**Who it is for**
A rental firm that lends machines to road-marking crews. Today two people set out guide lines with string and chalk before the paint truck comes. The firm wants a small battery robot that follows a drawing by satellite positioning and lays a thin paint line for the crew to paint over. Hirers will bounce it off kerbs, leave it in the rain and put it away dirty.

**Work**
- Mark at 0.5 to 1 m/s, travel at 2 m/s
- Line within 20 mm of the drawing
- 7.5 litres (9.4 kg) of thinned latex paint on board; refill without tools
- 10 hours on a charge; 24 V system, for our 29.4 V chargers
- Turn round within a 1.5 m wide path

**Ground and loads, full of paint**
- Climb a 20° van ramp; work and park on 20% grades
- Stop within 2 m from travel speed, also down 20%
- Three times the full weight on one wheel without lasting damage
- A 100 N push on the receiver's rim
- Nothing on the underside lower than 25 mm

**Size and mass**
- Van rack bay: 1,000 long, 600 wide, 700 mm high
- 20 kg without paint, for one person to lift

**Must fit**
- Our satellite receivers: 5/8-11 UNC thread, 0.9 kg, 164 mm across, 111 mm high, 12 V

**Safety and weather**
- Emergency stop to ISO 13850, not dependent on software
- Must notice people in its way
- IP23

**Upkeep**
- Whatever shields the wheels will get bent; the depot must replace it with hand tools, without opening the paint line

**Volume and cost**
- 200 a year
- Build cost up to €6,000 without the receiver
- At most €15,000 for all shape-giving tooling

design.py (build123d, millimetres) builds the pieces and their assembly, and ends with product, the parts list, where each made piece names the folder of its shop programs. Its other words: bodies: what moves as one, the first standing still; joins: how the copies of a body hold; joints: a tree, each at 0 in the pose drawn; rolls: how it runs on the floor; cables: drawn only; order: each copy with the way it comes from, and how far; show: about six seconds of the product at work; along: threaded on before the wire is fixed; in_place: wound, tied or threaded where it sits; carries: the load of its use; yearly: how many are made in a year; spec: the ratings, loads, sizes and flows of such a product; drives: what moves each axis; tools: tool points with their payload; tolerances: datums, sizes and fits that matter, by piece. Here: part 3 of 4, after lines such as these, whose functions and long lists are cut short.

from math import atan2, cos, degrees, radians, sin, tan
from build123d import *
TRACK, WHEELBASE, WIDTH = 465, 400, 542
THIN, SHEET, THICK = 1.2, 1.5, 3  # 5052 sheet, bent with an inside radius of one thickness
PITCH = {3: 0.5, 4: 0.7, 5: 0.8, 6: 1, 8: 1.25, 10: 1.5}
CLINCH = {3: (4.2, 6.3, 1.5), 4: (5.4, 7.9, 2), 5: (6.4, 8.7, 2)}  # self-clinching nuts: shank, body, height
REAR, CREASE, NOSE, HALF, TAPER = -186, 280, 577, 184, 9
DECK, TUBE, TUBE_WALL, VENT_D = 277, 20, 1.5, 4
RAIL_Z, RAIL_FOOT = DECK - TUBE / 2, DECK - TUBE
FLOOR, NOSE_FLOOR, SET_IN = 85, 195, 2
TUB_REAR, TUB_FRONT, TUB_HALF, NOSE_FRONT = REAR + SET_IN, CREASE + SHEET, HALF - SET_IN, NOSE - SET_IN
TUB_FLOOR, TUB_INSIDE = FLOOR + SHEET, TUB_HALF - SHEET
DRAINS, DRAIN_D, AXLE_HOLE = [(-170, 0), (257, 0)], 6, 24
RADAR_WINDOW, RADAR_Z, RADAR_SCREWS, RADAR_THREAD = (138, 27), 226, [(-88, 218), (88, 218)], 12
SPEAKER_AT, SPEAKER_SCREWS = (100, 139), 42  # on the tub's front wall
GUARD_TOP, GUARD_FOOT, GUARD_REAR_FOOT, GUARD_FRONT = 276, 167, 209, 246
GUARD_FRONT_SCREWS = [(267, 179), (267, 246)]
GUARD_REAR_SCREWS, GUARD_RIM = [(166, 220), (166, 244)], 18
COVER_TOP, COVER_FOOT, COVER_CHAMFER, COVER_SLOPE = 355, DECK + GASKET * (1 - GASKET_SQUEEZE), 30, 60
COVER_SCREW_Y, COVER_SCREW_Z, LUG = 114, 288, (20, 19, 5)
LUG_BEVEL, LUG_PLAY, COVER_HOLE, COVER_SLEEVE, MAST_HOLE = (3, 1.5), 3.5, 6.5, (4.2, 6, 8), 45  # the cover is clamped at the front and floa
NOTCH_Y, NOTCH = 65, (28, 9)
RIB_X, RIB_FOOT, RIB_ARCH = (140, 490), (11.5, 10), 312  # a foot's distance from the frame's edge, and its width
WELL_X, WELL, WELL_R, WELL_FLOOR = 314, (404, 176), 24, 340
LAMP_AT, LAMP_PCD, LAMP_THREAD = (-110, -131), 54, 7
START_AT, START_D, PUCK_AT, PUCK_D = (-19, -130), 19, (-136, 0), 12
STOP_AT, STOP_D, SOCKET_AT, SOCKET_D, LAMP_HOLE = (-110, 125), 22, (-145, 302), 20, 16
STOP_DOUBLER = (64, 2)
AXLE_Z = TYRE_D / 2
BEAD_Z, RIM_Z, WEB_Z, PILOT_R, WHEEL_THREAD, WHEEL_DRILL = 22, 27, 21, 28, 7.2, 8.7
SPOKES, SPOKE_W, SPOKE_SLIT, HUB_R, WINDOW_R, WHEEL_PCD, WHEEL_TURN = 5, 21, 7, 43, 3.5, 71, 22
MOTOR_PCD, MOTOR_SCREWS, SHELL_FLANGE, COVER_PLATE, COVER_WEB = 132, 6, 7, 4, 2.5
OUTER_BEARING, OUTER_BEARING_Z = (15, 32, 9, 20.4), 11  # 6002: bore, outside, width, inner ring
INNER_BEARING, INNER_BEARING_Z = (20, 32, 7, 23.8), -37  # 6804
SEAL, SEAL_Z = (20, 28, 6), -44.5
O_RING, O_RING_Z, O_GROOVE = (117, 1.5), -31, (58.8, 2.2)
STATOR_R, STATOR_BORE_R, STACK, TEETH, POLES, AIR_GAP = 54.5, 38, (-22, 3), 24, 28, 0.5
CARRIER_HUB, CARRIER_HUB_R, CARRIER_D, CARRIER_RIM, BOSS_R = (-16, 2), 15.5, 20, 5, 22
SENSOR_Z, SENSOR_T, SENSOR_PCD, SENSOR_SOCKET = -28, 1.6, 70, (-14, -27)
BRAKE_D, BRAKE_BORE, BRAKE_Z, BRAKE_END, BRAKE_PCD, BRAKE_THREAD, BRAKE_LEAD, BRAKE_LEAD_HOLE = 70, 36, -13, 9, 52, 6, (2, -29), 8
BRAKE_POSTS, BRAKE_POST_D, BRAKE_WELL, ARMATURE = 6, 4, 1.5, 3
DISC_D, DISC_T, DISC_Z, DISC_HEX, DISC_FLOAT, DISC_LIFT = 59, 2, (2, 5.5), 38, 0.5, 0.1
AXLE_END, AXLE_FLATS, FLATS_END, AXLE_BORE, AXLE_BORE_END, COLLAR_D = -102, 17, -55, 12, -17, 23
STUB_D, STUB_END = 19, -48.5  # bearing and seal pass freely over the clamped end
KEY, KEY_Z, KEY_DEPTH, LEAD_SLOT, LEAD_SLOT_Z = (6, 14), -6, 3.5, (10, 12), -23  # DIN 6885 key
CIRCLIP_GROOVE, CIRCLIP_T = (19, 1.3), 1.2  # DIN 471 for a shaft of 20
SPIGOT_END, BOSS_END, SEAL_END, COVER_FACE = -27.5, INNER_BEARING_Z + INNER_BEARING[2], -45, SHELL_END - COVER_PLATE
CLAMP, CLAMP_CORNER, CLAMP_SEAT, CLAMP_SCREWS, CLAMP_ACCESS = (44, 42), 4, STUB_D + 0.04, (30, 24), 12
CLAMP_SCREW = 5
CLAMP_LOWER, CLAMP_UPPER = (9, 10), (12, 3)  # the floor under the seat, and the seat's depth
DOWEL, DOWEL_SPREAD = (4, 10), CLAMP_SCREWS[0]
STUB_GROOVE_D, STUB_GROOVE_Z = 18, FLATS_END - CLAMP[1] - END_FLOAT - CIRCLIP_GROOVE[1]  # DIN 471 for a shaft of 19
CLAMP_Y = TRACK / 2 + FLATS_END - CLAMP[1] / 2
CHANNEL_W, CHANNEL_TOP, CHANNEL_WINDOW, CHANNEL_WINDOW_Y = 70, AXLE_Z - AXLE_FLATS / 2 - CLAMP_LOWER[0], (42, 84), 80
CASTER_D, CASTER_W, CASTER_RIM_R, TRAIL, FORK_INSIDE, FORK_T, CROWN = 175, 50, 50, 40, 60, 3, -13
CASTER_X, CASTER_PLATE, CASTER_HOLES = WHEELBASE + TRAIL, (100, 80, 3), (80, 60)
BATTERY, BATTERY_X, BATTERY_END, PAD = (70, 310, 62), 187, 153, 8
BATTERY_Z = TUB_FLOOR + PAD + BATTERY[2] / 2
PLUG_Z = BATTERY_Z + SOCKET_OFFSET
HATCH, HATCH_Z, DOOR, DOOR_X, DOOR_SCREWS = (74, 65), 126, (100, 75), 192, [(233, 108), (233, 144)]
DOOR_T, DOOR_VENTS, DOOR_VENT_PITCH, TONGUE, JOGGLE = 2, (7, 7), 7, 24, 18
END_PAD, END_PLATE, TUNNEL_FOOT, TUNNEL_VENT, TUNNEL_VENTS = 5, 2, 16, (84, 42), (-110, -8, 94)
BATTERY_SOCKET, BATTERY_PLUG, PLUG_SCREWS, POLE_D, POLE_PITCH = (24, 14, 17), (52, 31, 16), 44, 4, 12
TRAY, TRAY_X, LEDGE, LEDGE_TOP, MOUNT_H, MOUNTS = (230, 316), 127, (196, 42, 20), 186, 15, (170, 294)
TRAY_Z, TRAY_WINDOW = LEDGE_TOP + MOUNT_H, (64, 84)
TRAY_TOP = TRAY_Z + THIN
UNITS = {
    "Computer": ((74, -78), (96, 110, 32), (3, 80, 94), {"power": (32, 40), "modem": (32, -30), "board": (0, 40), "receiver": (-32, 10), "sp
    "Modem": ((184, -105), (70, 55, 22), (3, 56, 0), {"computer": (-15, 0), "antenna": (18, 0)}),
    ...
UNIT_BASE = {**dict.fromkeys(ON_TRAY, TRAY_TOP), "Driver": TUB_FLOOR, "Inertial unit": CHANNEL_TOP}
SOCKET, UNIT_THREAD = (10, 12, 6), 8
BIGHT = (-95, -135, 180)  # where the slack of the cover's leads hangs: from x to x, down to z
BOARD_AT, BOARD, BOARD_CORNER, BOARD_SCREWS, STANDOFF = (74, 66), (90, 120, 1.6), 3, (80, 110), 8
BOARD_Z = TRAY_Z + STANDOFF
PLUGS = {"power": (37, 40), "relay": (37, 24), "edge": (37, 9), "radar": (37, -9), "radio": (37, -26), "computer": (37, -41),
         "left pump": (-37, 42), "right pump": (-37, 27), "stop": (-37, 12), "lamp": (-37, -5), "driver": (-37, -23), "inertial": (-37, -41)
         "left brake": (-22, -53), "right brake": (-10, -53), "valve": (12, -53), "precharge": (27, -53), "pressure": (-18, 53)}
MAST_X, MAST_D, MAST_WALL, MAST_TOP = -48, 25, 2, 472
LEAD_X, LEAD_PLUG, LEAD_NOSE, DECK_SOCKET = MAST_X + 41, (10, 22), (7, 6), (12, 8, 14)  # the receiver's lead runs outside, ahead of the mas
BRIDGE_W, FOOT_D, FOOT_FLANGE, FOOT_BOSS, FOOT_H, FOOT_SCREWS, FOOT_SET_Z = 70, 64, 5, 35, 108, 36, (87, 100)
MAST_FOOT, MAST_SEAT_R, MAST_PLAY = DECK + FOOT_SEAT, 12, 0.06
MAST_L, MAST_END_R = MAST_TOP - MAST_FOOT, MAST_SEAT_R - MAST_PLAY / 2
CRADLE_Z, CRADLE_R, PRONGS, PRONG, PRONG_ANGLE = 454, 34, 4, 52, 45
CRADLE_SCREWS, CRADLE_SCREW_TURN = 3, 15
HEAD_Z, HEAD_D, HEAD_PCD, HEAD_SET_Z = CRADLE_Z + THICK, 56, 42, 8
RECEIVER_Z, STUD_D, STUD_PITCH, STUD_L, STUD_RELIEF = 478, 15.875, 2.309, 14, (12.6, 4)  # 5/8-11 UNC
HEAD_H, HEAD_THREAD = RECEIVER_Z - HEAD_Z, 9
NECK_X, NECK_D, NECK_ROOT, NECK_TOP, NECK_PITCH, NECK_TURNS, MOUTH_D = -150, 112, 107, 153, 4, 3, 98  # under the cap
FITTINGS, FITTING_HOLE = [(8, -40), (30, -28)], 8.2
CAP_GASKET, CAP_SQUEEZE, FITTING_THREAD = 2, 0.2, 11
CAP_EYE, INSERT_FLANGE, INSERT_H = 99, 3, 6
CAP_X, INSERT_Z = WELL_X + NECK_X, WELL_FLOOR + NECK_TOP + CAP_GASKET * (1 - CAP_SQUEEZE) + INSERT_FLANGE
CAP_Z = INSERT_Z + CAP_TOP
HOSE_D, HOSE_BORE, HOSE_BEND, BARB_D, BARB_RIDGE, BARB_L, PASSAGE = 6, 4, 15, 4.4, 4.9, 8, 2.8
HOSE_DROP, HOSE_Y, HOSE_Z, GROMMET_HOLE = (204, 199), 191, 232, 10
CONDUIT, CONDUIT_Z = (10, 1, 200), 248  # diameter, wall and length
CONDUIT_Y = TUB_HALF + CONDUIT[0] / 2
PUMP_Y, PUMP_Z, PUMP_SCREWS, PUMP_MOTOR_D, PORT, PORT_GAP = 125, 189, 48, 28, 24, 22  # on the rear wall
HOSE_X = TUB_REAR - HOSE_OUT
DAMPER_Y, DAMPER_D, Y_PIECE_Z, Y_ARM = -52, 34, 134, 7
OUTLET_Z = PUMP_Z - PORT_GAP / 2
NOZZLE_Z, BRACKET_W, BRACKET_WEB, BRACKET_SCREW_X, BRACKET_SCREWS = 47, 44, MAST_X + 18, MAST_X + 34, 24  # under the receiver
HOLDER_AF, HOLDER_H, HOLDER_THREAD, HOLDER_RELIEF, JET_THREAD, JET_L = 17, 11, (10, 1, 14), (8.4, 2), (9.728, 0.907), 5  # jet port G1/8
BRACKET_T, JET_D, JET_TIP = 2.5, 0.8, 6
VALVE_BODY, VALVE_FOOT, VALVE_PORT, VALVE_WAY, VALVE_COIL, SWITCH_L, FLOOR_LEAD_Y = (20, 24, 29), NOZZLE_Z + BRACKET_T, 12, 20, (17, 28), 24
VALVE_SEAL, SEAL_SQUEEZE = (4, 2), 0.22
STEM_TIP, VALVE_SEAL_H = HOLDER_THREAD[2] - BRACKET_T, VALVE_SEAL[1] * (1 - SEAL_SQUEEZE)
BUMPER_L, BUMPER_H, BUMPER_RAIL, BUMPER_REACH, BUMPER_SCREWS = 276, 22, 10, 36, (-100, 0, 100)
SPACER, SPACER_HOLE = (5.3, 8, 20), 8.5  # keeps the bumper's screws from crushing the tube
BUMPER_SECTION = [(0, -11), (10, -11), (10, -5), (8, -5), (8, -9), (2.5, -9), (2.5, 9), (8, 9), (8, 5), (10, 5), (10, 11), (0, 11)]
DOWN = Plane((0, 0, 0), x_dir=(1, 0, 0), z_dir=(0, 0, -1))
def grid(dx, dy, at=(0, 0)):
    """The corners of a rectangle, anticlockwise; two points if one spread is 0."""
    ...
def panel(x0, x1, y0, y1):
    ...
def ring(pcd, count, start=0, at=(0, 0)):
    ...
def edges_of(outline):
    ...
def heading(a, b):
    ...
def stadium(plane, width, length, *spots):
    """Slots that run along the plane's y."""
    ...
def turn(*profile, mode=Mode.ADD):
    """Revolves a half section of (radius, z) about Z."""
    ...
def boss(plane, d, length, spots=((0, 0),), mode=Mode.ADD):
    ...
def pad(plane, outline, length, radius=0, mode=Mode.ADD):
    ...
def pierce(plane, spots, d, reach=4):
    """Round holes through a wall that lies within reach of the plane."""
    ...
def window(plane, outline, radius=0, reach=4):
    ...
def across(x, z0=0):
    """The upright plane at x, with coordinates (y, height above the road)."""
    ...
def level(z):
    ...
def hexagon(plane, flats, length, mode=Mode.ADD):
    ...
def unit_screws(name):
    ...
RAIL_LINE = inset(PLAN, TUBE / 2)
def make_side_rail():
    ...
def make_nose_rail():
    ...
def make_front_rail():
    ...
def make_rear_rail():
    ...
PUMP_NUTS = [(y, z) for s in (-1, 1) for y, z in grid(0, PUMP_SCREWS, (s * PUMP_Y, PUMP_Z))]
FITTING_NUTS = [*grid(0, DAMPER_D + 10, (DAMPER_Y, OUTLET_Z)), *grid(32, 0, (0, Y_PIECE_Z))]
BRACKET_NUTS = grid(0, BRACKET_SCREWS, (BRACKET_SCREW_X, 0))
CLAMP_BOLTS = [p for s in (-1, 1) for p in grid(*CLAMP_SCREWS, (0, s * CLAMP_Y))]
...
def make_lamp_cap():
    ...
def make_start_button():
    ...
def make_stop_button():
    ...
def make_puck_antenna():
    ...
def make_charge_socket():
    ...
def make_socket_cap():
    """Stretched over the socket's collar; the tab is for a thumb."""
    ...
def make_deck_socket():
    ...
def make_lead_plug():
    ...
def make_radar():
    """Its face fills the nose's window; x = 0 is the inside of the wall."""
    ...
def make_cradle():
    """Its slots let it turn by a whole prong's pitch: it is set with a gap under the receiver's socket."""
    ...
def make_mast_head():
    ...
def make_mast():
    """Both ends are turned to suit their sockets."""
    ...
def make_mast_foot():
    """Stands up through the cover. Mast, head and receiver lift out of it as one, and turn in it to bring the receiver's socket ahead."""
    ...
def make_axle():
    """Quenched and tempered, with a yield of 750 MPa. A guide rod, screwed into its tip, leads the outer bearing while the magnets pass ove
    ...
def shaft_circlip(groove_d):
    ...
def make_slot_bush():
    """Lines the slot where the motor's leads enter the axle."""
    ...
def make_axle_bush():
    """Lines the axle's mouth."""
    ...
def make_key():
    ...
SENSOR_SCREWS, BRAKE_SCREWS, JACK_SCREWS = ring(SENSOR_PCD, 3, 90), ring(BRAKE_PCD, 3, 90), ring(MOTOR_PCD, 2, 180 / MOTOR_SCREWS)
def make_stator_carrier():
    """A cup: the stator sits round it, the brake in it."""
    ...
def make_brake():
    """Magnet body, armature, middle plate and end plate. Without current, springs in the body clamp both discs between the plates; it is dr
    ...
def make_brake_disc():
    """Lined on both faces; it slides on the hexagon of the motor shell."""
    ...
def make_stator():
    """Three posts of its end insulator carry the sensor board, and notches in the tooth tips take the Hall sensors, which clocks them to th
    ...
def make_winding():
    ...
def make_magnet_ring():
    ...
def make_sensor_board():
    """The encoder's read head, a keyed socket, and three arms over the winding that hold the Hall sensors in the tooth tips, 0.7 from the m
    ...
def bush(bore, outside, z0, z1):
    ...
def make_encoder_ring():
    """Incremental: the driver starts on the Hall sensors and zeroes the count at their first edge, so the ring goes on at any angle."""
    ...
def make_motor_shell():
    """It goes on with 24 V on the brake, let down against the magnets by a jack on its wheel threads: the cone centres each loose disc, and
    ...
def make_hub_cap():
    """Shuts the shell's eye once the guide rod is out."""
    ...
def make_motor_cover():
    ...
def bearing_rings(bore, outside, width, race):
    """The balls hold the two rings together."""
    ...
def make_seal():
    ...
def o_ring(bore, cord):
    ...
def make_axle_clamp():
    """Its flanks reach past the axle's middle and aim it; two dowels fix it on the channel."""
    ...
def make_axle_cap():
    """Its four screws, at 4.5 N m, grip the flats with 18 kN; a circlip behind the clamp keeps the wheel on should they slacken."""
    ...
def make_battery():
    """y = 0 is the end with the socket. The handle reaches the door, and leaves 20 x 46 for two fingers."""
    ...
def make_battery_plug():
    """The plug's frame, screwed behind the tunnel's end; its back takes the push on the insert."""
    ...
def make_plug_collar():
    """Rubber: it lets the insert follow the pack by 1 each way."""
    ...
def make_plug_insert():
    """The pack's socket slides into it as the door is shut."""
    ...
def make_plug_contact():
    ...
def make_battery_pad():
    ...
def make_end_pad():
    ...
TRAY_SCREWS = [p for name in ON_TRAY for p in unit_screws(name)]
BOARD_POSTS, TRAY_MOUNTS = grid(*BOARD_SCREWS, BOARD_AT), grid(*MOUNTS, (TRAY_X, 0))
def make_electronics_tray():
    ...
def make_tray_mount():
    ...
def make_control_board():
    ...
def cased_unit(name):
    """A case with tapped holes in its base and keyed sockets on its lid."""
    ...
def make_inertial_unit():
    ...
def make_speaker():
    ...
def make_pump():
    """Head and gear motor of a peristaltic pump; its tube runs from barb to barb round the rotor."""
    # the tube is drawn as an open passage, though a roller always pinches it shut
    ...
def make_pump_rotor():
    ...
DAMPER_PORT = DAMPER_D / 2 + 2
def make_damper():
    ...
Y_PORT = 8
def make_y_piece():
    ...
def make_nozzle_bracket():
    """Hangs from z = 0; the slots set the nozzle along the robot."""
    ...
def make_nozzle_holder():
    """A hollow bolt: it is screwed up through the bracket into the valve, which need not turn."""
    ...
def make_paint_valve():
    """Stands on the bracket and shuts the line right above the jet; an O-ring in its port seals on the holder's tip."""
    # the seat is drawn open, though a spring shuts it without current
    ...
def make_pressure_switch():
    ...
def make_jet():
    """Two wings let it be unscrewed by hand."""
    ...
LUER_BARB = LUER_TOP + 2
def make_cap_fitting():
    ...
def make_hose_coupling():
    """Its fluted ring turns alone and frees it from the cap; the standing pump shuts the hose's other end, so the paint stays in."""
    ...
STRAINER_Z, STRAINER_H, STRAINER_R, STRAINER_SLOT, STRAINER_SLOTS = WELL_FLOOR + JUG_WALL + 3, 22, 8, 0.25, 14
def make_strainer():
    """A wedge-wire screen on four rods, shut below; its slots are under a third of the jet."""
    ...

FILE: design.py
def grommet(hole, bore, t=THIN):
    """z = 0 is the outer face of the sheet."""
    with BuildPart() as part:
        turn((bore / 2, 1.5), (hole / 2 + 1.5, 1.5), (hole / 2 + 2, 0), (hole / 2, 0), (hole / 2, -t), (hole / 2 + 0.6, -t), (hole / 2, -t - 1.5), (bore / 2, -t - 1.5))
    return part.part


def make_floor_plug():
    """Flange, neck and lip; z = 0 is the outer face of the sheet."""
    with BuildPart() as bung:
        for z, high, over in ((0, 1.5, 4), (-SHEET, SHEET, 0), (-SHEET - 1, 1, 1.2)):
            extrude(stadium(level(z), CLAMP_ACCESS + over, CLAMP_ACCESS + CLAMP_SCREWS[1] + over, (0, 0)), amount=high)
    return bung.part


def make_hose_conduit():
    """Welded along the tub; it leads the hose past the tyre."""
    d, wall, length = CONDUIT
    return bush(d - 2 * wall, d, -length / 2, length / 2)


CLIP_REACH = 9


def make_hose_tie():
    with BuildPart() as tie:
        turn(*panel(HOSE_D / 2 - 0.1, HOSE_D / 2 + 0.9, 0.8, 3.3))
        pad(level(0.3), panel(HOSE_D / 2 + 0.2, HOSE_D / 2 + 3.5, -2, 2), 3.5, 0.5)
    return tie.part


def wall_clip(d):
    with BuildPart() as clip:
        pad(Plane.XY, grid(20, 18), 1.5, 2)
        pad(across(-5), panel(-d / 2 - 2, d / 2 + 2, 0, CLIP_REACH + d / 2 + 1.5), 10, 1)
        pierce(across(0), [(0, CLIP_REACH)], d, 6)
        window(across(0), grid(2 * d / 3, d, (0, CLIP_REACH + d / 2)), reach=6)
    return clip.part


def hose(corners, wide=()):
    """Runs through the corners; wide: the radii of its first bends, where it hangs free."""
    with BuildPart() as part:
        with BuildLine() as path:
            if len(corners) > 2:
                FilletPolyline(*corners, radius=[*wide, *[HOSE_BEND] * (len(corners) - 2 - len(wide))])
            else:
                Line(*corners)
        with BuildSketch(Plane(corners[0], z_dir=Vector(corners[1]) - Vector(corners[0]))):
            Circle(HOSE_D / 2)
            Circle(HOSE_BORE / 2, mode=Mode.SUBTRACT)
        sweep(path=path.wire())
    return part.part


def suction_hose(s, fitting, loop, plumb, wide):
    """From the cap down through the guard, along the conduit, and round to the pump's upper barb."""
    x, y, inlet = HOSE_DROP[0], s * HOSE_DROP[1], PUMP_Z + PORT_GAP / 2
    foot, rise = (CAP_X + fitting[0], fitting[1]), INSERT_Z + LUER_BARB
    return hose([(*foot, rise), (*foot, rise + BARB_L + HOSE_BEND), *loop, (x, y, plumb), (x, y, CONDUIT_Z), (x - 60, s * CONDUIT_Y, CONDUIT_Z),
                 (-CONDUIT[2] / 2 - 15, s * CONDUIT_Y, CONDUIT_Z), (TUB_REAR + 20, s * HOSE_Y, HOSE_Z), (HOSE_X - 9, s * HOSE_Y, HOSE_Z),
                 (HOSE_X, s * 66, HOSE_Z), (HOSE_X, s * 66, inlet), (HOSE_X, s * (PUMP_Y - PORT), inlet)], [HOSE_BEND, *wide])


def make_right_hose():
    return suction_hose(-1, FITTINGS[0], [(186, -110, 534), (198, -176, 476)], 400, (80, 150, 220))


def make_left_hose():
    return suction_hose(1, FITTINGS[1], [(160, 25, 532), (124, 108, 498), (130, 180, 425)], 345, (150, 130, 110, 100))


def make_pickup_hose():
    return hose([(0, 0, 0), (0, 0, INSERT_Z - FITTING_THREAD - STRAINER_Z - STRAINER_H)])


def make_link_hose():
    return hose([(HOSE_X, PORT - PUMP_Y, OUTLET_Z), (HOSE_X, DAMPER_Y - DAMPER_PORT, OUTLET_Z)])


def make_damper_hose():
    return hose([(HOSE_X, DAMPER_Y + DAMPER_PORT, OUTLET_Z), (HOSE_X, -Y_ARM, OUTLET_Z), (HOSE_X, -Y_ARM, Y_PIECE_Z + Y_PORT)])


def make_outlet_hose():
    return hose([(HOSE_X, PUMP_Y - PORT, OUTLET_Z), (HOSE_X, Y_ARM, OUTLET_Z), (HOSE_X, Y_ARM, Y_PIECE_Z + Y_PORT)])


VALVE_INLET = (MAST_X - VALVE_BODY[0] / 2, 0, VALVE_FOOT + VALVE_WAY)


def make_nozzle_hose():
    return hose([(HOSE_X, 0, Y_PIECE_Z - Y_PORT), (HOSE_X, 0, VALVE_INLET[2]), VALVE_INLET])


# ---------------------------------------------------------------- standard parts

BUTTON_HEAD = {3: (5.7, 1.65, 2), 4: (7.6, 2.2, 2.5), 5: (9.5, 2.75, 3), 8: (14, 4.4, 5)}  # across, high, key
CAP_HEAD = {5: (8.5, 5, 4)}
LOCK_NUT = {5: (8, 4.7, 6.2), 10: (16, 8.4, 11.4)}  # flats, hexagon, whole height


def shank(d, length):
    return [(0, -length), (0.38 * d, -length), (d / 2, 0.12 * d - length), (d / 2, 0)]


def button_screw(d, length):
    across_head, high, key = BUTTON_HEAD[d]
    with BuildPart() as screw:
        turn(*shank(d, length), (across_head / 2, 0), (across_head / 2, 0.15 * high), (0.42 * across_head, 0.55 * high), (0.62 * key, high), (0, high))
        hexagon(level(0.35 * high), key, high, Mode.SUBTRACT)
    return screw.part


def flanged_screw(d, length):
    with BuildPart() as screw:
        add(button_screw(d, length))
        boss(Plane.XY, 2.35 * d, 0.18 * d)
    return screw.part


def thumb_screw(d, length):
    """A knurled head on a collar, turned by hand."""
    with BuildPart() as screw:
        turn(*shank(d, length), (d, 0), (d, 1.5 * d), (2 * d, 1.5 * d), (2 * d, 2.4 * d), (0, 2.4 * d))
        pierce(level(2 * d), ring(4 * d + 1, 16), 2, d)
    return screw.part


def dowel(d, length):
    with BuildPart() as pin:
        boss(Plane.XY, d, length)
        chamfer(pin.edges().filter_by(GeomType.CIRCLE), d / 10)
    return pin.part


def cap_screw(d, length):
    across_head, high, key = CAP_HEAD[d]
    with BuildPart() as screw:
        turn(*shank(d, length), (across_head / 2, 0), (across_head / 2, 0.9 * high), (0.45 * across_head, high), (0, high))
        hexagon(level(0.45 * high), key, high, Mode.SUBTRACT)
    return screw.part


def washered_screw(d, length):
    """A cap screw whose washer is captive; z = 0 is the washer's bearing face."""
    with BuildPart() as screw:
        add(Pos(0, 0, d / 5) * cap_screw(d, length))
        boss(Plane.XY, 2 * d, d / 5)
    return screw.part


def set_screw(d, length):
    with BuildPart() as screw:
        turn(*shank(d, length), (0, 0))
        hexagon(DOWN, d / 2, 2.3, Mode.SUBTRACT)
    return screw.part


def hex_bolt(d, length, flats, high):
    with BuildPart() as bolt:
        turn(*shank(d, length), (0, 0))
        hexagon(Plane.XY, flats, high)
    return bolt.part


def nut(d, flats, high, whole=0):
    with BuildPart() as part:
        hexagon(Plane.XY, flats, high)
        if whole:
            turn((0, high), (0.47 * flats, high), (0.4 * flats, whole), (0, whole))
        pierce(Plane.XY, [(0, 0)], d, high + whole)
    return part.part


def flange_nut(d, flats, flange, high):
    with BuildPart() as part:
        hexagon(Plane.XY, flats, high)
        turn((0, 0), (flange / 2, 0), (flange / 2, 1.2), (flats / 2 - 0.5, 2.6), (0, 2.6))
        pierce(Plane.XY, [(0, 0)], d, high)
    return part.part


def clinch_nut(d):
    neck, body, high = CLINCH[d]
    with BuildPart() as part:
        turn((d / 2, -0.9), (neck / 2, -0.9), (neck / 2, 0), (body / 2, 0), (body / 2, high), (d / 2, high))
    return part.part


# ---------------------------------------------------------------- places

HUBS = [Pos(0, -TRACK / 2, AXLE_Z) * Rot(90, 0, 0), Pos(0, TRACK / 2, AXLE_Z) * Rot(-90, 0, 0)]  # right, left
SPOKED = [hub * Rot(0, 0, WHEEL_TURN) for hub in HUBS]
SWIVEL = Pos(CASTER_X, 0, NOSE_FLOOR)
CASTER_AXLE = Pos(WHEELBASE, 0, CASTER_D / 2) * Rot(90, 0, 0)
PUMPS = [Plane((TUB_REAR, s * PUMP_Y, PUMP_Z), x_dir=(0, -s, 0), z_dir=(-1, 0, 0)).location for s in (-1, 1)]
FLIP = Rot(180, 0, 0)
UP, BELOW, AHEAD, BEHIND, LEFT, RIGHT = (0, 0, 1), (0, 0, -1), (1, 0, 0), (-1, 0, 0), (0, 1, 0), (0, -1, 0)
OUT, IN = (RIGHT, LEFT), (LEFT, RIGHT)


def facing(way, *points):
    """Places with their z along way; upright ones have their y up."""
    return [Plane(p, x_dir=(1, 0, 0) if way[2] else (-way[1], way[0], 0), z_dir=way).location for p in points]


def at_z(z, spots):
    return [(x, y, z) for x, y in spots]


def at_x(x, spots):
    return [(x, y, z) for y, z in spots]


def at_y(y, spots):
    return [(x, y, z) for x, z in spots]


def rail_place(edge, flipped=False):
    return Pos(0, 0, RAIL_Z) * Rot(180 * flipped, 0, 0) * Pos(*RAIL_LINE[edge]) * Rot(0, 0, heading(*edges_of(RAIL_LINE)[edge]))


def guard_places(s, front_y, rear_x, sign):
    return [*facing((0, sign * s, 0), *at_y(s * front_y, GUARD_FRONT_SCREWS)), *facing((-sign, 0, 0), *at_x(rear_x, [(s * y, z) for y, z in GUARD_REAR_SCREWS]))]


COVER_SCREWS = grid(2 * COVER_SCREW_Y, 0, (0, COVER_SCREW_Z))
HEAD_SCREWS = ring(HEAD_PCD, CRADLE_SCREWS, CRADLE_SCREW_TURN, (MAST_X, 0))
FOOT_BOLTS = grid(FOOT_SCREWS, FOOT_SCREWS, (MAST_X, 0))
RAIL_BOLTS = [(y, RAIL_Z) for y in BUMPER_SCREWS]
PICKUPS = [(CAP_X + x, y) for x, y in FITTINGS]
PLUG_Y, POWER_LEAD, BATTERY_CLIPS = TUNNEL_END + END_PLATE, 4.5, [(249, 212), (268, 212)]
# the barbs behind the pumps, two to a hose: root, and the way that it points
PRESSURE_HOSES = {
    "Link hose": [((HOSE_X, PORT - PUMP_Y, OUTLET_Z), LEFT), ((HOSE_X, DAMPER_Y - DAMPER_PORT, OUTLET_Z), RIGHT)],
    "Damper hose": [((HOSE_X, DAMPER_Y + DAMPER_PORT, OUTLET_Z), LEFT), ((HOSE_X, -Y_ARM, Y_PIECE_Z + Y_PORT), UP)],
    "Outlet hose": [((HOSE_X, PUMP_Y - PORT, OUTLET_Z), RIGHT), ((HOSE_X, Y_ARM, Y_PIECE_Z + Y_PORT), UP)],
    "Nozzle hose": [((HOSE_X, 0, Y_PIECE_Z - Y_PORT), BELOW), (VALVE_INLET, BEHIND)],
}
PUMP_INLETS = [((HOSE_X, s * (PUMP_Y - PORT), PUMP_Z + PORT_GAP / 2), (0, -s, 0)) for s in (-1, 1)]

if __name__ == "__main__":
    def copies(piece, places):
        return [place * piece for place in places]

    def on_hubs(piece, *places, hubs=HUBS):
        return [hub * place * piece for hub in hubs for place in places or [Pos()]]

    def unit(name, piece=None):
        return Pos(*UNITS[name][0], UNIT_BASE[name]) * (piece or cased_unit(name))

    outer_race, outer_ring = bearing_rings(*OUTER_BEARING)
    inner_race, inner_ring = bearing_rings(*INNER_BEARING)
    receiver, lamp, under_cover = Pos(MAST_X, 0, RECEIVER_Z), Pos(*LAMP_AT, COVER_TOP), COVER_TOP - THIN
    battery_plug, sleeve_end = facing(LEFT, (BATTERY_X, PLUG_Y, PLUG_Z))[0], LUG_X[0] - LUG[2] / 2 - COVER_SLEEVE[2]
    assembly = Compound(children=[
        Pos(0, 0, FLOOR) * make_tub(),  # Tub-1
        Pos(0, 0, NOSE_FLOOR) * make_nose(),  # Nose-1
        *copies(make_side_rail(), [rail_place(0), rail_place(0, True)]),  # Side rail
        *copies(make_nose_rail(), [rail_place(1), rail_place(1, True)]),  # Nose rail
        rail_place(2) * make_front_rail(),  # Front rail-1
        rail_place(5) * make_rear_rail(),  # Rear rail-1
        Pos(0, 0, CHANNEL_TOP) * make_axle_channel(),  # Axle channel-1
        Pos(MAST_X, 0, DECK) * make_mast_bridge(),  # Mast bridge-1
        Pos(CASTER_X, 0, NOSE_FLOOR + SHEET) * make_caster_doubler(),  # Caster doubler-1
        Pos(BATTERY_X, 0, TUB_FLOOR + TUNNEL_H) * make_battery_tunnel(),  # Battery tunnel-1
        facing(LEFT, (BATTERY_X, TUNNEL_END, TUB_FLOOR))[0] * make_tunnel_end(),  # Tunnel end-1
        *copies(make_hose_conduit(), facing(AHEAD, *at_z(CONDUIT_Z, grid(0, 2 * CONDUIT_Y)))),  # Hose conduit
        *copies(make_tray_ledge(), [Pos(TRAY_X, -TUB_INSIDE, LEDGE_TOP), Pos(TRAY_X, TUB_INSIDE, LEDGE_TOP) * Rot(0, 0, 180)]),  # Tray ledge
        *copies(make_cover_lug(), [p for x in LUG_X for p in facing(AHEAD, *[(x - LUG[2] / 2, y, DECK) for y, _ in COVER_SCREWS])]),  # Cover lug
        *copies(clinch_nut(5), [p for s in (-1, 1) for p in guard_places(s, TUB_INSIDE, TUB_REAR + SHEET, -1)]),  # Guard nut
        *copies(clinch_nut(5), facing(UP, *at_z(TUB_FLOOR, BRACKET_NUTS))),  # Bracket nut
        *copies(clinch_nut(5), facing(BELOW, *at_z(DECK - THICK, FOOT_BOLTS))),  # Foot nut
        *copies(clinch_nut(4), facing(LEFT, *at_y(-TUB_INSIDE, DOOR_SCREWS))),  # Door nut
        *copies(clinch_nut(4), facing(BELOW, *at_z(LEDGE_TOP - SHEET, TRAY_MOUNTS))),  # Ledge nut

        *copies(clinch_nut(3), facing(AHEAD, *at_x(TUB_REAR + SHEET, PUMP_NUTS + FITTING_NUTS))),  # Rear wall nut
        *copies(clinch_nut(3), facing(BELOW, *at_z(CHANNEL_TOP - THICK, unit_screws("Inertial unit")))),  # Inertial nut

        *on_hubs(make_axle()),  # Axle
        *on_hubs(make_key()),  # Key
        *on_hubs(make_slot_bush()),  # Slot bush
        *on_hubs(make_axle_bush(), Pos(0, 0, AXLE_END)),  # Axle bush
        *on_hubs(make_stator_carrier()),  # Stator carrier
        *on_hubs(shaft_circlip(CIRCLIP_GROOVE[0]), Pos(0, 0, CARRIER_HUB[1])),  # Circlip
        *on_hubs(make_brake()),  # Brake
        *on_hubs(make_brake_disc(), *[Pos(0, 0, z) for z in DISC_Z], hubs=SPOKED),  # Brake disc
        *on_hubs(button_screw(4, 8), *facing(BELOW, *at_z(CARRIER_HUB[0], BRAKE_SCREWS))),  # Brake screw
        *on_hubs(make_stator()),  # Stator
        *on_hubs(make_winding()),  # Winding
        *on_hubs(make_sensor_board()),  # Sensor board
        *on_hubs(button_screw(3, 6), *facing(BELOW, *at_z(SENSOR_Z - SENSOR_T, SENSOR_SCREWS))),  # Sensor screw
        *on_hubs(outer_race, Pos(0, 0, OUTER_BEARING_Z)),  # Outer bearing race
        *on_hubs(outer_ring, Pos(0, 0, OUTER_BEARING_Z)),  # Outer bearing
        *on_hubs(inner_race, Pos(0, 0, INNER_BEARING_Z)),  # Inner bearing race
        *on_hubs(inner_ring, Pos(0, 0, INNER_BEARING_Z)),  # Inner bearing
        *on_hubs(make_magnet_ring()),  # Magnet ring
        *on_hubs(make_motor_shell(), hubs=SPOKED),  # Motor shell
        *on_hubs(make_hub_cap(), Pos(0, 0, RIM_Z)),  # Hub cap
        *on_hubs(make_motor_cover(), hubs=SPOKED),  # Motor cover
        *on_hubs(make_encoder_ring()),  # Encoder ring
        *on_hubs(make_seal(), Pos(0, 0, SEAL_Z)),  # Axle seal
        *on_hubs(o_ring(*O_RING), Pos(0, 0, O_RING_Z)),  # Cover seal
        *on_hubs(button_screw(4, 10), *facing(BELOW, *at_z(COVER_FACE, ring(MOTOR_PCD, MOTOR_SCREWS))), hubs=SPOKED),  # Motor screw
        *on_hubs(make_wheel(), hubs=SPOKED),  # Wheel
        *on_hubs(make_tyre()),  # Tyre
        *on_hubs(make_tyre_valve(), Rot(0, 0, VALVE_TURN), hubs=SPOKED),  # Tyre valve
        *on_hubs(button_screw(5, 12), *facing(UP, *at_z(RIM_Z, ring(WHEEL_PCD, SPOKES))), hubs=SPOKED),  # Wheel screw
        *copies(make_axle_clamp(), facing(UP, *at_z(CHANNEL_TOP, grid(0, 2 * CLAMP_Y)))),  # Axle clamp
        *copies(dowel(*DOWEL), facing(UP, *at_z(CHANNEL_TOP - THICK, CLAMP_DOWELS))),  # Clamp dowel
        *copies(make_axle_cap(), facing(BELOW, *at_z(AXLE_Z + AXLE_FLATS / 2 + CLAMP_UPPER[0], grid(0, 2 * CLAMP_Y)))),  # Axle cap
        *copies(shaft_circlip(STUB_GROOVE_D), [facing((0, s, 0), (0, s * (TRACK / 2 + STUB_GROOVE_Z), AXLE_Z))[0] * Rot(0, 0, 180) for s in (-1, 1)]),  # Axle circlip
        *copies(washered_screw(CLAMP_SCREW, 40), facing(BELOW, *at_z(CHANNEL_TOP - THICK, CLAMP_BOLTS))),  # Clamp screw
        *copies(make_floor_plug(), facing(BELOW, *at_z(FLOOR, CLAMP_DOWELS))),  # Floor plug
        *copies(grommet(AXLE_HOLE, STUB_D, SHEET), [facing((0, s, 0), (0, s * TUB_HALF, AXLE_Z))[0] for s in (-1, 1)]),  # Axle grommet

        SWIVEL * make_caster_plate(),  # Caster plate-1
        SWIVEL * make_caster_fork(),  # Caster fork-1
        CASTER_AXLE * make_caster_sleeve(),  # Caster sleeve-1
        CASTER_AXLE * make_caster_hub(),  # Caster hub-1
        CASTER_AXLE * make_caster_tyre(),  # Caster tyre-1
        CASTER_AXLE * FLIP * Pos(0, 0, FORK_INSIDE / 2 + FORK_T) * hex_bolt(10, 80, 16, 6.4),  # Caster axle-1
        CASTER_AXLE * Pos(0, 0, FORK_INSIDE / 2 + FORK_T) * nut(10, *LOCK_NUT[10]),  # Caster axle nut-1
        *copies(button_screw(8, 16), facing(UP, *at_z(NOSE_FLOOR + SHEET + THICK, CASTER_BOLTS))),  # Caster screw
        *copies(flange_nut(8, 13, 17.9, 8), facing(BELOW, *at_z(NOSE_FLOOR - CASTER_PLATE[2], CASTER_BOLTS))),  # Caster nut

        Pos(BATTERY_X, BATTERY_END - BATTERY[1] / 2, TUB_FLOOR) * make_battery_pad(),  # Battery pad-1
        facing(RIGHT, (BATTERY_X, TUNNEL_END, BATTERY_Z))[0] * make_end_pad(),  # End pad-1
        battery_plug * make_battery_plug(),  # Battery plug-1
        battery_plug * make_plug_collar(),  # Plug collar-1
        battery_plug * make_plug_insert(),  # Plug insert-1
        *copies(make_plug_contact(), facing(LEFT, *at_y(PLUG_Y, grid(POLE_PITCH, 0, (BATTERY_X, PLUG_Z))))),  # Plug contact
        *copies(button_screw(3, 8), facing(RIGHT, *at_y(TUNNEL_END, grid(PLUG_SCREWS, 0, (BATTERY_X, PLUG_Z))))),  # Plug screw
        *copies(wall_clip(POWER_LEAD), [place * Rot(0, 0, 90) for place in facing(RIGHT, *at_y(TUB_INSIDE, BATTERY_CLIPS))]),  # Cable clip
        Pos(BATTERY_X, BATTERY_END, BATTERY_Z) * make_battery(),  # Battery-1
        facing(RIGHT, (DOOR_X, -TUB_HALF, HATCH_Z))[0] * make_battery_door(),  # Battery door-1
        *copies(thumb_screw(4, 8), facing(RIGHT, *at_y(-TUB_HALF - DOOR_T, DOOR_SCREWS))),  # Door screw
        unit("Driver"),  # Driver-1
        *copies(button_screw(4, 6), facing(BELOW, *at_z(FLOOR, unit_screws("Driver")))),  # Driver screw
        unit("Inertial unit", make_inertial_unit()),  # Inertial unit-1
        *copies(button_screw(3, 10), facing(UP, *at_z(CHANNEL_TOP + 4, unit_screws("Inertial unit")))),  # Inertial screw
        Pos(NOSE_FRONT - SHEET, 0, RADAR_Z) * make_radar(),  # Radar-1
        *copies(button_screw(5, 12), facing(AHEAD, *at_x(NOSE_FRONT, RADAR_SCREWS))),  # Radar screw
        facing(BEHIND, (CREASE, *SPEAKER_AT))[0] * make_speaker(),  # Speaker-1
        *copies(button_screw(3, 8), facing(AHEAD, *at_x(TUB_FRONT, grid(SPEAKER_SCREWS, SPEAKER_SCREWS, SPEAKER_AT)))),  # Speaker screw
        *copies(make_tray_mount(), facing(UP, *at_z(LEDGE_TOP, TRAY_MOUNTS))),  # Tray mount
        Pos(TRAY_X, 0, TRAY_Z) * make_electronics_tray(),  # Electronics tray-1
        *copies(button_screw(4, 6), facing(UP, *at_z(TRAY_TOP, TRAY_MOUNTS))),  # Tray screw
        unit("Computer"),  # Computer-1
        unit("Modem"),  # Modem-1
        unit("Radio"),  # Radio-1
        unit("Converter"),  # Converter-1
        unit("Relay"),  # Relay-1
        unit("Fuse block"),  # Fuse block-1
        unit("Charge diode"),  # Charge diode-1
        *copies(button_screw(3, 8), facing(BELOW, *at_z(TRAY_Z, TRAY_SCREWS))),  # Unit screw
        *copies(bush(3, CLINCH[3][0], 0, STANDOFF), facing(UP, *at_z(TRAY_Z, BOARD_POSTS))),  # Standoff
        Pos(*BOARD_AT, BOARD_Z) * make_control_board(),  # Control board-1
        *copies(button_screw(3, 6), facing(UP, *at_z(BOARD_Z + BOARD[2], BOARD_POSTS))),  # Board screw

        Pos(0, 0, DECK) * make_cover_gasket(),  # Cover gasket-1
        Pos(0, 0, COVER_TOP) * make_cover(),  # Cover-1
        Pos(0, 0, COVER_TOP) * make_nose_cover(),  # Nose cover-1
        Pos(WELL_X, 0, WELL_FLOOR - THIN) * make_jug_tray(),  # Jug tray-1
        facing(AHEAD, (RIB_X[0] - SHEET / 2, 0, DECK))[0] * make_rear_rib(),  # Rear rib-1
        facing(AHEAD, (RIB_X[1] - SHEET / 2, 0, DECK))[0] * make_front_rib(),  # Front rib-1
        Pos(*STOP_AT, under_cover) * FLIP * make_stop_doubler(),  # Stop doubler-1
        *copies(flanged_screw(4, 8), facing(AHEAD, *at_x(NOSE_FRONT, COVER_SCREWS))),  # Cover screw
        *copies(grommet(GROMMET_HOLE, COVER_SLEEVE[1]), facing(BEHIND, *at_x(TUB_REAR, COVER_SCREWS))),  # Cover grommet
        *copies(bush(*COVER_SLEEVE[:2], 0, COVER_SLEEVE[2]), facing(AHEAD, *at_x(sleeve_end, COVER_SCREWS))),  # Cover sleeve
        *copies(button_screw(4, 16), facing(BEHIND, *at_x(sleeve_end, COVER_SCREWS))),  # Sleeve screw
        *copies(make_edge_grommet(), [Pos(NOSE_FRONT, s * NOTCH_Y, COVER_FOOT) for s in (-1, 1)]),  # Edge grommet
        Pos(MAST_X, 0, COVER_TOP) * grommet(MAST_HOLE, FOOT_BOSS),  # Mast grommet-1
        lamp * make_lamp(),  # Lamp-1
        lamp * make_lamp_lens(),  # Lamp lens-1
        lamp * make_lamp_cap(),  # Lamp cap-1
        *copies(button_screw(4, 10), facing(BELOW, *at_z(under_cover, LAMP_SCREWS))),  # Lamp screw
        Pos(*START_AT, COVER_TOP) * make_start_button(),  # Start button-1
        Pos(*START_AT, under_cover) * FLIP * nut(START_D, START_D + 4, 3),  # Start nut-1
        Pos(*STOP_AT, COVER_TOP) * make_stop_button(),  # Stop button-1
        Pos(*STOP_AT, under_cover - STOP_DOUBLER[1]) * FLIP * nut(STOP_D, STOP_D + 5, 4),  # Stop nut-1
        Pos(*PUCK_AT, COVER_TOP) * make_puck_antenna(),  # Puck antenna-1
        Pos(*PUCK_AT, under_cover) * FLIP * nut(PUCK_D, PUCK_D + 5, 4),  # Puck nut-1
        facing(BEHIND, (TUB_REAR, *SOCKET_AT))[0] * make_charge_socket(),  # Charge socket-1
        facing(AHEAD, (TUB_REAR + THIN, *SOCKET_AT))[0] * nut(SOCKET_D, SOCKET_D + 4, 3),  # Socket nut-1
        facing(BEHIND, (TUB_REAR, *SOCKET_AT))[0] * make_socket_cap(),  # Socket cap-1
        Pos(LEAD_X, 0, COVER_TOP) * make_deck_socket(),  # Deck socket-1
        Pos(LEAD_X, 0, under_cover) * FLIP * nut(DECK_SOCKET[0], DECK_SOCKET[0] + 5, 4),  # Deck nut-1

        Pos(0, 0, GUARD_TOP) * make_right_guard(),  # Right guard-1
        Pos(0, 0, GUARD_TOP) * make_left_guard(),  # Left guard-1
        Pos(0, 0, GUARD_TOP) * make_right_guard_top(),  # Right guard top-1
        Pos(0, 0, GUARD_TOP) * make_left_guard_top(),  # Left guard top-1
        *copies(button_screw(5, 8), [p for s in (-1, 1) for p in guard_places(s, TUB_HALF + THIN, TUB_REAR - THIN, 1)]),  # Guard screw
        Pos(NOSE, 0, RAIL_Z) * make_bumper_rail(),  # Bumper rail-1
        Pos(NOSE, 0, RAIL_Z) * make_safety_edge(),  # Safety edge-1
        *copies(button_screw(5, 35), facing(AHEAD, *at_x(NOSE + BUMPER_SECTION[5][0], RAIL_BOLTS))),  # Bumper screw
        *copies(bush(*SPACER[:2], 0, SPACER[2]), facing(BEHIND, *at_x(NOSE - TUBE_WALL, RAIL_BOLTS))),  # Bumper spacer
        *copies(nut(5, *LOCK_NUT[5]), facing(BEHIND, *at_x(NOSE - TUBE_WALL - SPACER[2], RAIL_BOLTS))),  # Bumper nut

        Pos(MAST_X, 0, DECK) * make_mast_foot(),  # Mast foot-1
        *copies(cap_screw(5, 12), facing(UP, *at_z(DECK + FOOT_FLANGE, FOOT_BOLTS))),  # Foot screw
        Pos(MAST_X, 0, MAST_FOOT) * make_mast(),  # Mast-1
        *copies(set_screw(5, 5), facing(LEFT, *[(MAST_X, MAST_END_R + 5, DECK + z) for z in FOOT_SET_Z])),  # Foot set screw
        Pos(MAST_X, 0, HEAD_Z) * make_mast_head(),  # Mast head-1
        *copies(set_screw(5, 12), [facing(way, (MAST_X, 0, HEAD_Z + HEAD_SET_Z))[0] * Pos(0, 0, MAST_END_R + 12) for way in (BEHIND, LEFT)]),  # Head set screw
        Pos(MAST_X, 0, CRADLE_Z) * make_cradle(),  # Cradle-1
        *copies(flanged_screw(4, 10), facing(BELOW, *at_z(CRADLE_Z, HEAD_SCREWS))),  # Cradle screw
        receiver * make_receiver(),  # Receiver-1
        receiver * make_receiver_band(),  # Receiver band-1
        receiver * make_receiver_dome(),  # Receiver dome-1
        receiver * make_receiver_panel(),  # Receiver panel-1
        receiver * make_receiver_flap(),  # Receiver flap-1
        receiver * make_antenna_cap(),  # Antenna cap-1
        *copies(make_lead_plug(), [Pos(LEAD_X, 0, COVER_TOP + DECK_SOCKET[1]), Pos(LEAD_X, 0, RECEIVER_Z) * FLIP]),  # Lead plug

        Pos(WELL_X, 0, WELL_FLOOR) * make_jug(),  # Jug-1
        Pos(CAP_X, 0, CAP_Z) * make_cap(),  # Cap-1
        Pos(CAP_X, 0, INSERT_Z) * make_cap_insert(),  # Cap insert-1
        Pos(CAP_X, 0, INSERT_Z - INSERT_FLANGE) * bush(MOUTH_D, NECK_ROOT, -CAP_GASKET, 0),  # Cap gasket-1
        *copies(make_cap_fitting(), facing(UP, *at_z(INSERT_Z, PICKUPS))),  # Cap fitting
        *copies(make_hose_coupling(), facing(UP, *at_z(INSERT_Z, PICKUPS))),  # Hose coupling
        *copies(nut(8, 13, 4), facing(BELOW, *at_z(INSERT_Z - INSERT_H, PICKUPS))),  # Fitting nut
        *copies(make_pickup_hose(), facing(UP, *at_z(STRAINER_Z + STRAINER_H, PICKUPS))),  # Pickup hose
        *copies(make_strainer(), facing(UP, *at_z(STRAINER_Z, PICKUPS))),  # Strainer
        make_right_hose(),  # Right hose-1
        make_left_hose(),  # Left hose-1
        *copies(grommet(GROMMET_HOLE, HOSE_D), [p for s in (-1, 1) for p in (Pos(HOSE_DROP[0], s * HOSE_DROP[1], GUARD_TOP), *facing(BEHIND, (TUB_REAR - THIN, s * HOSE_Y, HOSE_Z)))]),  # Hose grommet
        *copies(make_pump(), PUMPS),  # Pump
        *copies(make_pump_rotor(), PUMPS),  # Pump rotor
        facing(BEHIND, (TUB_REAR, DAMPER_Y, OUTLET_Z))[0] * make_damper(),  # Damper-1
        facing(BEHIND, (TUB_REAR, 0, Y_PIECE_Z))[0] * make_y_piece(),  # Y piece-1
        *copies(button_screw(3, 8), facing(BEHIND, *at_x(TUB_REAR - 3, PUMP_NUTS + FITTING_NUTS))),  # Rear wall screw
        make_link_hose(),  # Link hose-1
        make_damper_hose(),  # Damper hose-1
        make_outlet_hose(),  # Outlet hose-1
        make_nozzle_hose(),  # Nozzle hose-1
        *copies(make_hose_tie(), [Plane(root, x_dir=LEFT if way == BEHIND else BEHIND, z_dir=way).location for ends in (*PRESSURE_HOSES.values(), PUMP_INLETS) for root, way in ends]),  # Hose tie
        Pos(MAST_X, 0, FLOOR) * make_nozzle_bracket(),  # Nozzle bracket-1
        *copies(button_screw(5, 8), facing(BELOW, *at_z(FLOOR - BRACKET_T, BRACKET_NUTS))),  # Bracket screw
        Pos(MAST_X, 0, NOZZLE_Z) * make_nozzle_holder(),  # Nozzle holder-1
        Pos(MAST_X, 0, VALVE_FOOT + STEM_TIP + VALVE_SEAL_H / 2) * o_ring(*VALVE_SEAL),  # Valve seal-1
        Pos(MAST_X, 0, VALVE_FOOT) * make_paint_valve(),  # Paint valve-1
        facing(RIGHT, (MAST_X, -VALVE_BODY[1] / 2, VALVE_INLET[2]))[0] * make_pressure_switch(),  # Pressure switch-1
        *copies(grommet(GROMMET_HOLE, 3, SHEET), facing(BELOW, *at_z(FLOOR, FLOOR_LEADS))),  # Floor grommet
        Pos(MAST_X, 0, NOZZLE_Z - HOLDER_H) * make_jet(),  # Jet-1
    ])


# ---------------------------------------------------------------- product

BLACK, ANODISED, LIME, WHITE, BLUE = "#1e1f1e paint", "black anodised", "#b5c52b paint", "#e6e6e4 plastic", "#1f6ea6 plastic"
SHEET_AL, BAR_AL, TUBE_AL = "aluminium 5052-H32", "aluminium 6061-T6", "aluminium 6063-T6"


def made(names, material, finish, **more):
    return {name: {"folder": name.lower().replace(" ", "_"), "material": material, "finish": finish, **more} for name in names.split(", ")}


def bought(names, what, finish=None, material=None, grams=None, **more):
    given = {"finish": finish, "material": material, "grams": grams, **more}
    return {name: {"bought": what, **{k: v for k, v in given.items() if v}} for name in names.split(", ")}


def thread(male, d, pitch, start, end):
    return {"male": male, "d": d, "pitch": pitch, "from": list(start), "to": list(end)}


def on_axis(male, d, pitch, z0, z1):
    return [thread(male, d, pitch, (0, 0, z0), (0, 0, z1))]


def cased(name, what, finish, material, grams):
    d, dx, dy = UNITS[name][2]
    return bought(name, what, finish, material, grams, threads=[thread(False, d, PITCH[d], (*p, 0), (*p, UNIT_THREAD)) for p in grid(dx, dy)])


def span(name, first, last=None):
    return [f"{name}-{k}" for k in range(first, (last or first) + 1)]


def ones(names, k=1):
    return [f"{name}-{k}" for name in names.split(", ")]


def share(name, each, k):
    """The k-th set of so many copies; for the two sides, right is 1 and left is 2."""
    return span(name, each * (k - 1) + 1, each * k)


def join(these, that, how):
    return [[one, that, how] for one in these]


def put(names, way=UP, travel=300, **more):
    return {"put": names, "from": list(way), "travel": travel, **more}


def screw_in(names, way):
    return put(names, way, 60)


def lower(names, *last):
    """Down into the open chassis; last: the moves from its place to where the way up is clear."""
    return {"put": names, "path": [*map(list, last), [0, 0, 250]]}


def group(name, first, *steps):
    return {"group": name, "steps": [{"put": first}, *steps]}


def hub_steps(k):
    out, inward, name = OUT[k - 1], IN[k - 1], ("right", "left")[k - 1]
    one = lambda names: ones(names, k)
    toward_axis = (SPOKED[k - 1] * Rot(0, 0, VALVE_TURN) * Pos(-7, 0, 0)).position - HUBS[k - 1].position
    over_channel = (0, 0, 20), (20, 60 * inward[1], 0)
    key_way = (HUBS[k - 1] * Pos(0, 1, 0)).position - HUBS[k - 1].position
    return [
        group(f"{name} stator", one("Stator carrier"), put(one("Stator, Winding"), inward, 60), put([*one("Brake"), *share("Brake disc", len(DISC_Z), k)], out, 40),
              screw_in(share("Brake screw", 3, k), inward)),
        group(f"{name} rotor", one("Motor shell"), put(one("Outer bearing, Outer bearing race"), inward, 80), put(one("Magnet ring"), inward, 60)),
        group(f"{name} motor cover", one("Motor cover"), put(one("Inner bearing, Inner bearing race"), out, 30), put(one("Axle seal"), inward, 20),
              put(one("Encoder ring"), out, 20), put(one("Cover seal"), out, 20)),
        group(f"{name} wheel", one("Wheel"), {"put": one("Tyre valve"), "path": [[round(v, 2) for v in toward_axis], [80 * v for v in inward]]}, put(one("Tyre"), out, 80)),
        group(f"{name} hub motor", one("Axle"), put(one("Key"), [round(v) for v in key_way], 20), put(one("Slot bush"), [-round(v) for v in key_way], 20),
              put([f"@{name} stator"], out, 80), put(one("Circlip"), out, 30), put(one("Sensor board"), inward, 100), screw_in(share("Sensor screw", 3, k), inward),
              put([f"@{name} rotor"], out, 100),
              put([f"@{name} motor cover"], inward, 120), screw_in(share("Motor screw", MOTOR_SCREWS, k), inward), put([f"@{name} wheel"], out, 100),
              screw_in(share("Wheel screw", SPOKES, k), out), put(one("Hub cap"), out, 20), put(one("Axle bush"), inward, 20)),
        group(f"{name} clamp", one("Axle clamp"), put(share("Clamp dowel", 2, k), BELOW, 20)),
        put(one("Axle grommet"), out, 20), lower([f"@{name} clamp"], *over_channel), put([f"@{name} hub motor"], out, 120), lower(one("Axle cap"), *over_channel),
        lower(one("Axle circlip"), (0, 20 * inward[1], 0), (20, 0, 20)), put(share("Clamp screw", 4, k), BELOW, 80), put(share("Floor plug", 2, k), BELOW, 20),
    ]


def hub_joins(k):
    return [[f"{a}-{k}", f"{b}-{k}", how] for a, b, how in (
        ("Stator carrier", "Axle", "press"), ("Stator", "Stator carrier", "press"), ("Hub cap", "Motor shell", "press"),
        ("Outer bearing", "Motor shell", "press"), ("Inner bearing", "Motor cover", "press"), ("Axle seal", "Motor cover", "press"), ("Magnet ring", "Motor shell", "glue"),
        ("Encoder ring", "Motor cover", "glue"), ("Slot bush", "Axle", "glue"), ("Axle bush", "Axle", "glue"), ("Circlip", "Axle", "snap"), ("Axle circlip", "Axle", "snap"),
        ("Tyre", "Wheel", "press"), ("Tyre valve", "Wheel", "press"))]  # air holds the beads on their seats, and the valve's rubber foot snaps into the rim


def wheel_body(k):
    return [*ones("Wheel, Tyre, Tyre valve, Motor shell, Motor cover, Magnet ring, Encoder ring, Outer bearing, Inner bearing, Axle seal, Cover seal, Hub cap", k),
            *share("Brake disc", len(DISC_Z), k), *share("Motor screw", MOTOR_SCREWS, k), *share("Wheel screw", SPOKES, k)]


def lead(d, colour, *corners):
    """A cable on the chassis through its corners, each rounded to a little over three diameters."""
    points = [Vector(p) for p in corners]
    ways = [(b - a).normalized() for a, b in zip(points, points[1:])]
    through = [(points[0], ways[0])]
    for corner, before, after in zip(points[1:], ways, ways[1:]):
        back = 3.1 * d * tan(radians(before.get_angle(after) / 2))
        through += [(corner - before * back, before), (corner + after * back, after)]
    through.append((points[-1], ways[-1]))
    return {"d": d, "finish": f"{colour} rubber", "through": [["frame", [round(v, 1) for v in p], [round(v, 3) for v in way]] for p, way in through]}


def abreast(corners, shift):
    """The corners of a wire that starts so far aside, and runs along with the given one."""
    points = [Vector(p) for p in corners]
    ways, beside = [(b - a).normalized() for a, b in zip(points, points[1:])], [points[0] + shift]
    for corner, before, after in zip(points[1:], ways, ways[1:] + ways[-1:]):
        beside.append(beside[-1] + before * (corner - beside[-1]).dot(before + after) / before.dot(before + after))
    return beside


def socket(name, which):
    (x, y), size, _, sockets = UNITS[name]
    return x + sockets[which][0], y + sockets[which][1], UNIT_BASE[name] + size[2] + SOCKET[2]


def plug(which):
    return BOARD_AT[0] + PLUGS[which][0], BOARD_AT[1] + PLUGS[which][1], BOARD_Z + BOARD[2]


def down_to(end, z):
    return (*end[:2], z), end


def hop(d, colour, start, end, z):
    return lead(d, colour, *reversed(down_to(start, z)), *down_to(end, z))


def battery_lead(pole, colour, x, z):
    """From the side of the fixed plug, up the tub's wall through a clip, and over the tray's rim."""
    end, y, root = socket("Fuse block", f"battery {pole}"), TUB_INSIDE - CLIP_REACH, BATTERY_X + BATTERY_PLUG[0] / 2
    return lead(POWER_LEAD, colour, (root, y, z), (x, y, z), (x, y, 228), (x, end[1] + 10, 275), *down_to(end, 275))

def motor_leads(k):
    """Three phase wires, the sensor lead and the brake lead: threaded through slot and axle before the sensor board goes on, their crimped contacts clicked into the plugs afterwards."""
    s, name = (-1, 1)[k - 1], ("right", "left")[k - 1]
    in_hub = lambda *points: [(HUBS[k - 1] * Pos(*p)).position for p in points]
    low, high = LEAD_SLOT_Z - 1.7, LEAD_SLOT_Z + 1.6
    phase = [*in_hub((0, -STATOR_BORE_R - 5, low), (0, -2, low), (0, -2, AXLE_END - 43 - 15 * s)), (-30, s * 42, 150), *down_to(socket("Driver", f"{name} phases"), 150)]
    sensor = in_hub((SENSOR_SOCKET[0] + 4, SENSOR_SOCKET[1] + 3, high), (-1.7, -16, high), (-1.7, 2, high), (-1.7, 2, AXLE_END - 12))
    brake = in_hub((*BRAKE_LEAD, BRAKE_Z + BRAKE_WELL), (*BRAKE_LEAD, high), (BRAKE_LEAD[0], 2, high), (BRAKE_LEAD[0], 2, AXLE_END - 12), (16, 2, AXLE_END - 32))
    return [*[lead(2.5, colour, *abreast(phase, (dx, 0, 0))) for dx, colour in ((-2.6, "yellow"), (0, "green"), (2.6, "blue"))],
            lead(4, "grey", *sensor, (-60, s * 105, sensor[-1].Z), (-100, s * 90, 160), *down_to(socket("Driver", f"{name} encoder"), 160)),
            lead(3, "black", *brake, (4, s * 45, 190), (4, s * 12 - 4, 222 - s * 2), *down_to(plug(f"{name} brake"), 226 - s * 2))]


def cover_lead(d, colour, start, y, z, *rest):
    """From its plug on the tray over the mast bridge, down in a bight behind it, and up to the cover, which so can stand beside the chassis with all plugs in."""
    front, rear, bottom = BIGHT
    return lead(d, colour, *reversed(down_to(start, z)), (0, y, z), (front, y, z), (front, y, bottom), (rear, y, bottom), (rear, y, rest[0][2]), *rest)


RECEIVER_UNIT = "RTK GNSS receiver, 1408 channels, 12 V 4 W, 5/8-11 mount"
LAMP_UNIT = "three-colour LED stack light 24 V 3 W on a folding foot"
MOTOR_UNIT = "frameless outer-rotor brushless motor 24 V 200 W, 8 N m, 120 x 25"
PUMP_UNIT = "peristaltic pump with gear motor 24 V 8 W, 100 ml/min"
PLUG_UNIT = "floating blind-mate battery plug, two poles, 60 A"
BRAKE_UNIT = "spring-applied twin-disc hollow-shaft brake 70 x 22, 8 N m, 24 V, 10 W to lift and 2.5 W held"
CASTER_UNIT, CASTER_WHEEL = "swivel plate caster fork 100 x 80 with double ball race", "pneumatic caster wheel 175 x 50 with sealed ball bearings"
GRAMS = 20000

product = {
    "name": "RTK road pre-marking robot",
    "yearly": 200,
    "pieces": {
        **made("Tub, Nose, Axle channel, Mast bridge, Caster doubler, Battery tunnel, Tunnel end, Tray ledge, Battery door, Cradle", SHEET_AL, BLACK),
        **made("Right guard, Left guard, Right guard top, Left guard top", SHEET_AL, BLACK),
        **made("Side rail, Nose rail, Front rail, Rear rail, Cover lug, Hose conduit", TUBE_AL, BLACK),
        **made("Cover, Nose cover, Jug tray, Rear rib, Front rib, Stop doubler", SHEET_AL, LIME),
        **made("Electronics tray", SHEET_AL, "aluminium"),
        **made("Bumper rail, Mast", TUBE_AL, ANODISED),
        **made("Motor shell, Motor cover, Mast foot", BAR_AL, ANODISED),
        **made("Mast head", BAR_AL, ANODISED, threads=on_axis(True, STUD_D, STUD_PITCH, HEAD_H + STUD_RELIEF[1], HEAD_H + STUD_L)),
        **made("Stator carrier, Axle clamp, Axle cap", BAR_AL, "aluminium"),
        **made("Wheel", "aluminium A356", "aluminium"),
        **made("Axle", "alloy steel 42CrMo4", "zinc steel"),
        **made("Nozzle bracket", "stainless steel 304", "stainless steel"),
        **made("Nozzle holder", "stainless steel 303", "stainless steel"),
        **made("Cover gasket, Battery pad, End pad", "foam", "black foam"),
        **made("Jug", "HDPE", "#dedfe0 plastic"),
        **made("Cap, Cap insert", "HDPE", BLUE),
        **made("Control board", "FR4", "green plastic"),

        **bought("Stator", MOTOR_UNIT, "steel", "electrical steel M270-35A", 550, threads=[thread(False, 3, PITCH[3], (*p, SENSOR_Z), (*p, STACK[0])) for p in SENSOR_SCREWS]),
        **bought("Winding", MOTOR_UNIT, "copper", "copper", 230),
        **bought("Magnet ring", MOTOR_UNIT, "nickel", "steel", 360),
        **bought("Brake", BRAKE_UNIT, "zinc steel", "steel", 340, threads=[thread(False, 4, PITCH[4], (*p, BRAKE_Z), (*p, BRAKE_Z + BRAKE_THREAD)) for p in BRAKE_SCREWS]),
        **bought("Brake disc", BRAKE_UNIT, "#5a4a3a plastic", "phenolic laminate", 8),
        **bought("Hub cap", "sealing end cap 26 x 6.5 NBR", "black rubber", "rubber NBR", 4),
        **bought("Sensor board", "Hall sensor and encoder read-head board 5 V, 4096 counts", "green plastic", "FR4", 14),
        **bought("Encoder ring", "magnetic encoder ring 44 x 56, 64 poles", "black plastic", "plastic", 20),
        **bought("Outer bearing, Outer bearing race", "BEARING 6002"),  # clearance C3
        **bought("Inner bearing, Inner bearing race", "BEARING 6804"),  # clearance C3
        **bought("Axle seal", "radial shaft seal 20 x 28 x 6 NBR", "black rubber", "rubber NBR", 4),
        **bought("Cover seal", "ORING 117x1.5", "black rubber", "rubber NBR"),
        **bought("Key", "parallel key DIN 6885 A 6 x 6 x 14", "steel", "steel C45", 4),
        **bought("Circlip", "circlip DIN 471 20 x 1.2", "blackened steel", "spring steel", 1.3, flexible=True),
        **bought("Axle circlip", "circlip DIN 471 19 x 1.2", "blackened steel", "spring steel", 1.2, flexible=True),
        **bought("Slot bush", "oval cable bush 10 x 14", "black rubber", "rubber EPDM", 0.5),
        **bought("Axle bush", "cable bush 11 x 12", "black rubber", "rubber EPDM", 0.3),
        **bought("Tyre", "tubeless tyre 260 x 65 for a 6.5 inch rim", "#2b2b2b rubber", "rubber NR", 620),
        **bought("Tyre valve", "angled snap-in tyre valve", "black rubber", "rubber EPDM", 8),
        **bought("Caster plate", CASTER_UNIT, "zinc steel", "steel", 230),
        **bought("Caster fork", CASTER_UNIT, "zinc steel", "steel", 330),
        **bought("Caster sleeve", CASTER_WHEEL, "zinc steel", "steel", 50),
        **bought("Caster hub", CASTER_WHEEL, "brass", "steel", 170),
        **bought("Caster tyre", CASTER_WHEEL, "#2b2b2b rubber", "rubber NR", 270),
        **bought("Battery", "lithium-ion battery pack 24 V 20 Ah with 50 A protection board (BMS), 60 A fuse and thermistor", "#27476e plastic", "ABS", 2500),
        **bought("Battery plug", PLUG_UNIT, "black plastic", "PBT-GF30", 19, threads=[thread(False, 3, 0.5, (*p, 0), (*p, UNIT_THREAD)) for p in grid(PLUG_SCREWS, 0)]),
        **bought("Plug collar", PLUG_UNIT, "black rubber", "silicone", 4),
        **bought("Plug insert", PLUG_UNIT, "black plastic", "PBT-GF30", 9),
        **bought("Plug contact", PLUG_UNIT, "brass", "brass", 0.8),
        **cased("Driver", "two-channel hub servo driver 24 V, 2 x 15 A, 30 A peak, CAN", ANODISED, "aluminium", 400),
        **cased("Computer", "fanless navigation computer 12 V 8 W", "aluminium", "aluminium", 260),
        **cased("Modem", "4G modem 5 V 2 W, USB", "dark grey paint", "aluminium", 70),
        **cased("Radio", "2.4 GHz control radio 5 V 0.5 W", "black plastic", "ABS", 25),
        **cased("Converter", "DC-DC converter 24 V to 12 V 3 A", "aluminium", "aluminium", 80),
        **cased("Relay", "power relay 70 A with twin output terminal, coil 24 V 1.6 W", "black plastic", "PBT-GF30", 45),
        **cased("Fuse block", "blade fuse block with minus bus, fuses 50 A, 7.5 A, 5 A, 3 A, 2 A and 1 A", "black plastic", "PBT-GF30", 95),
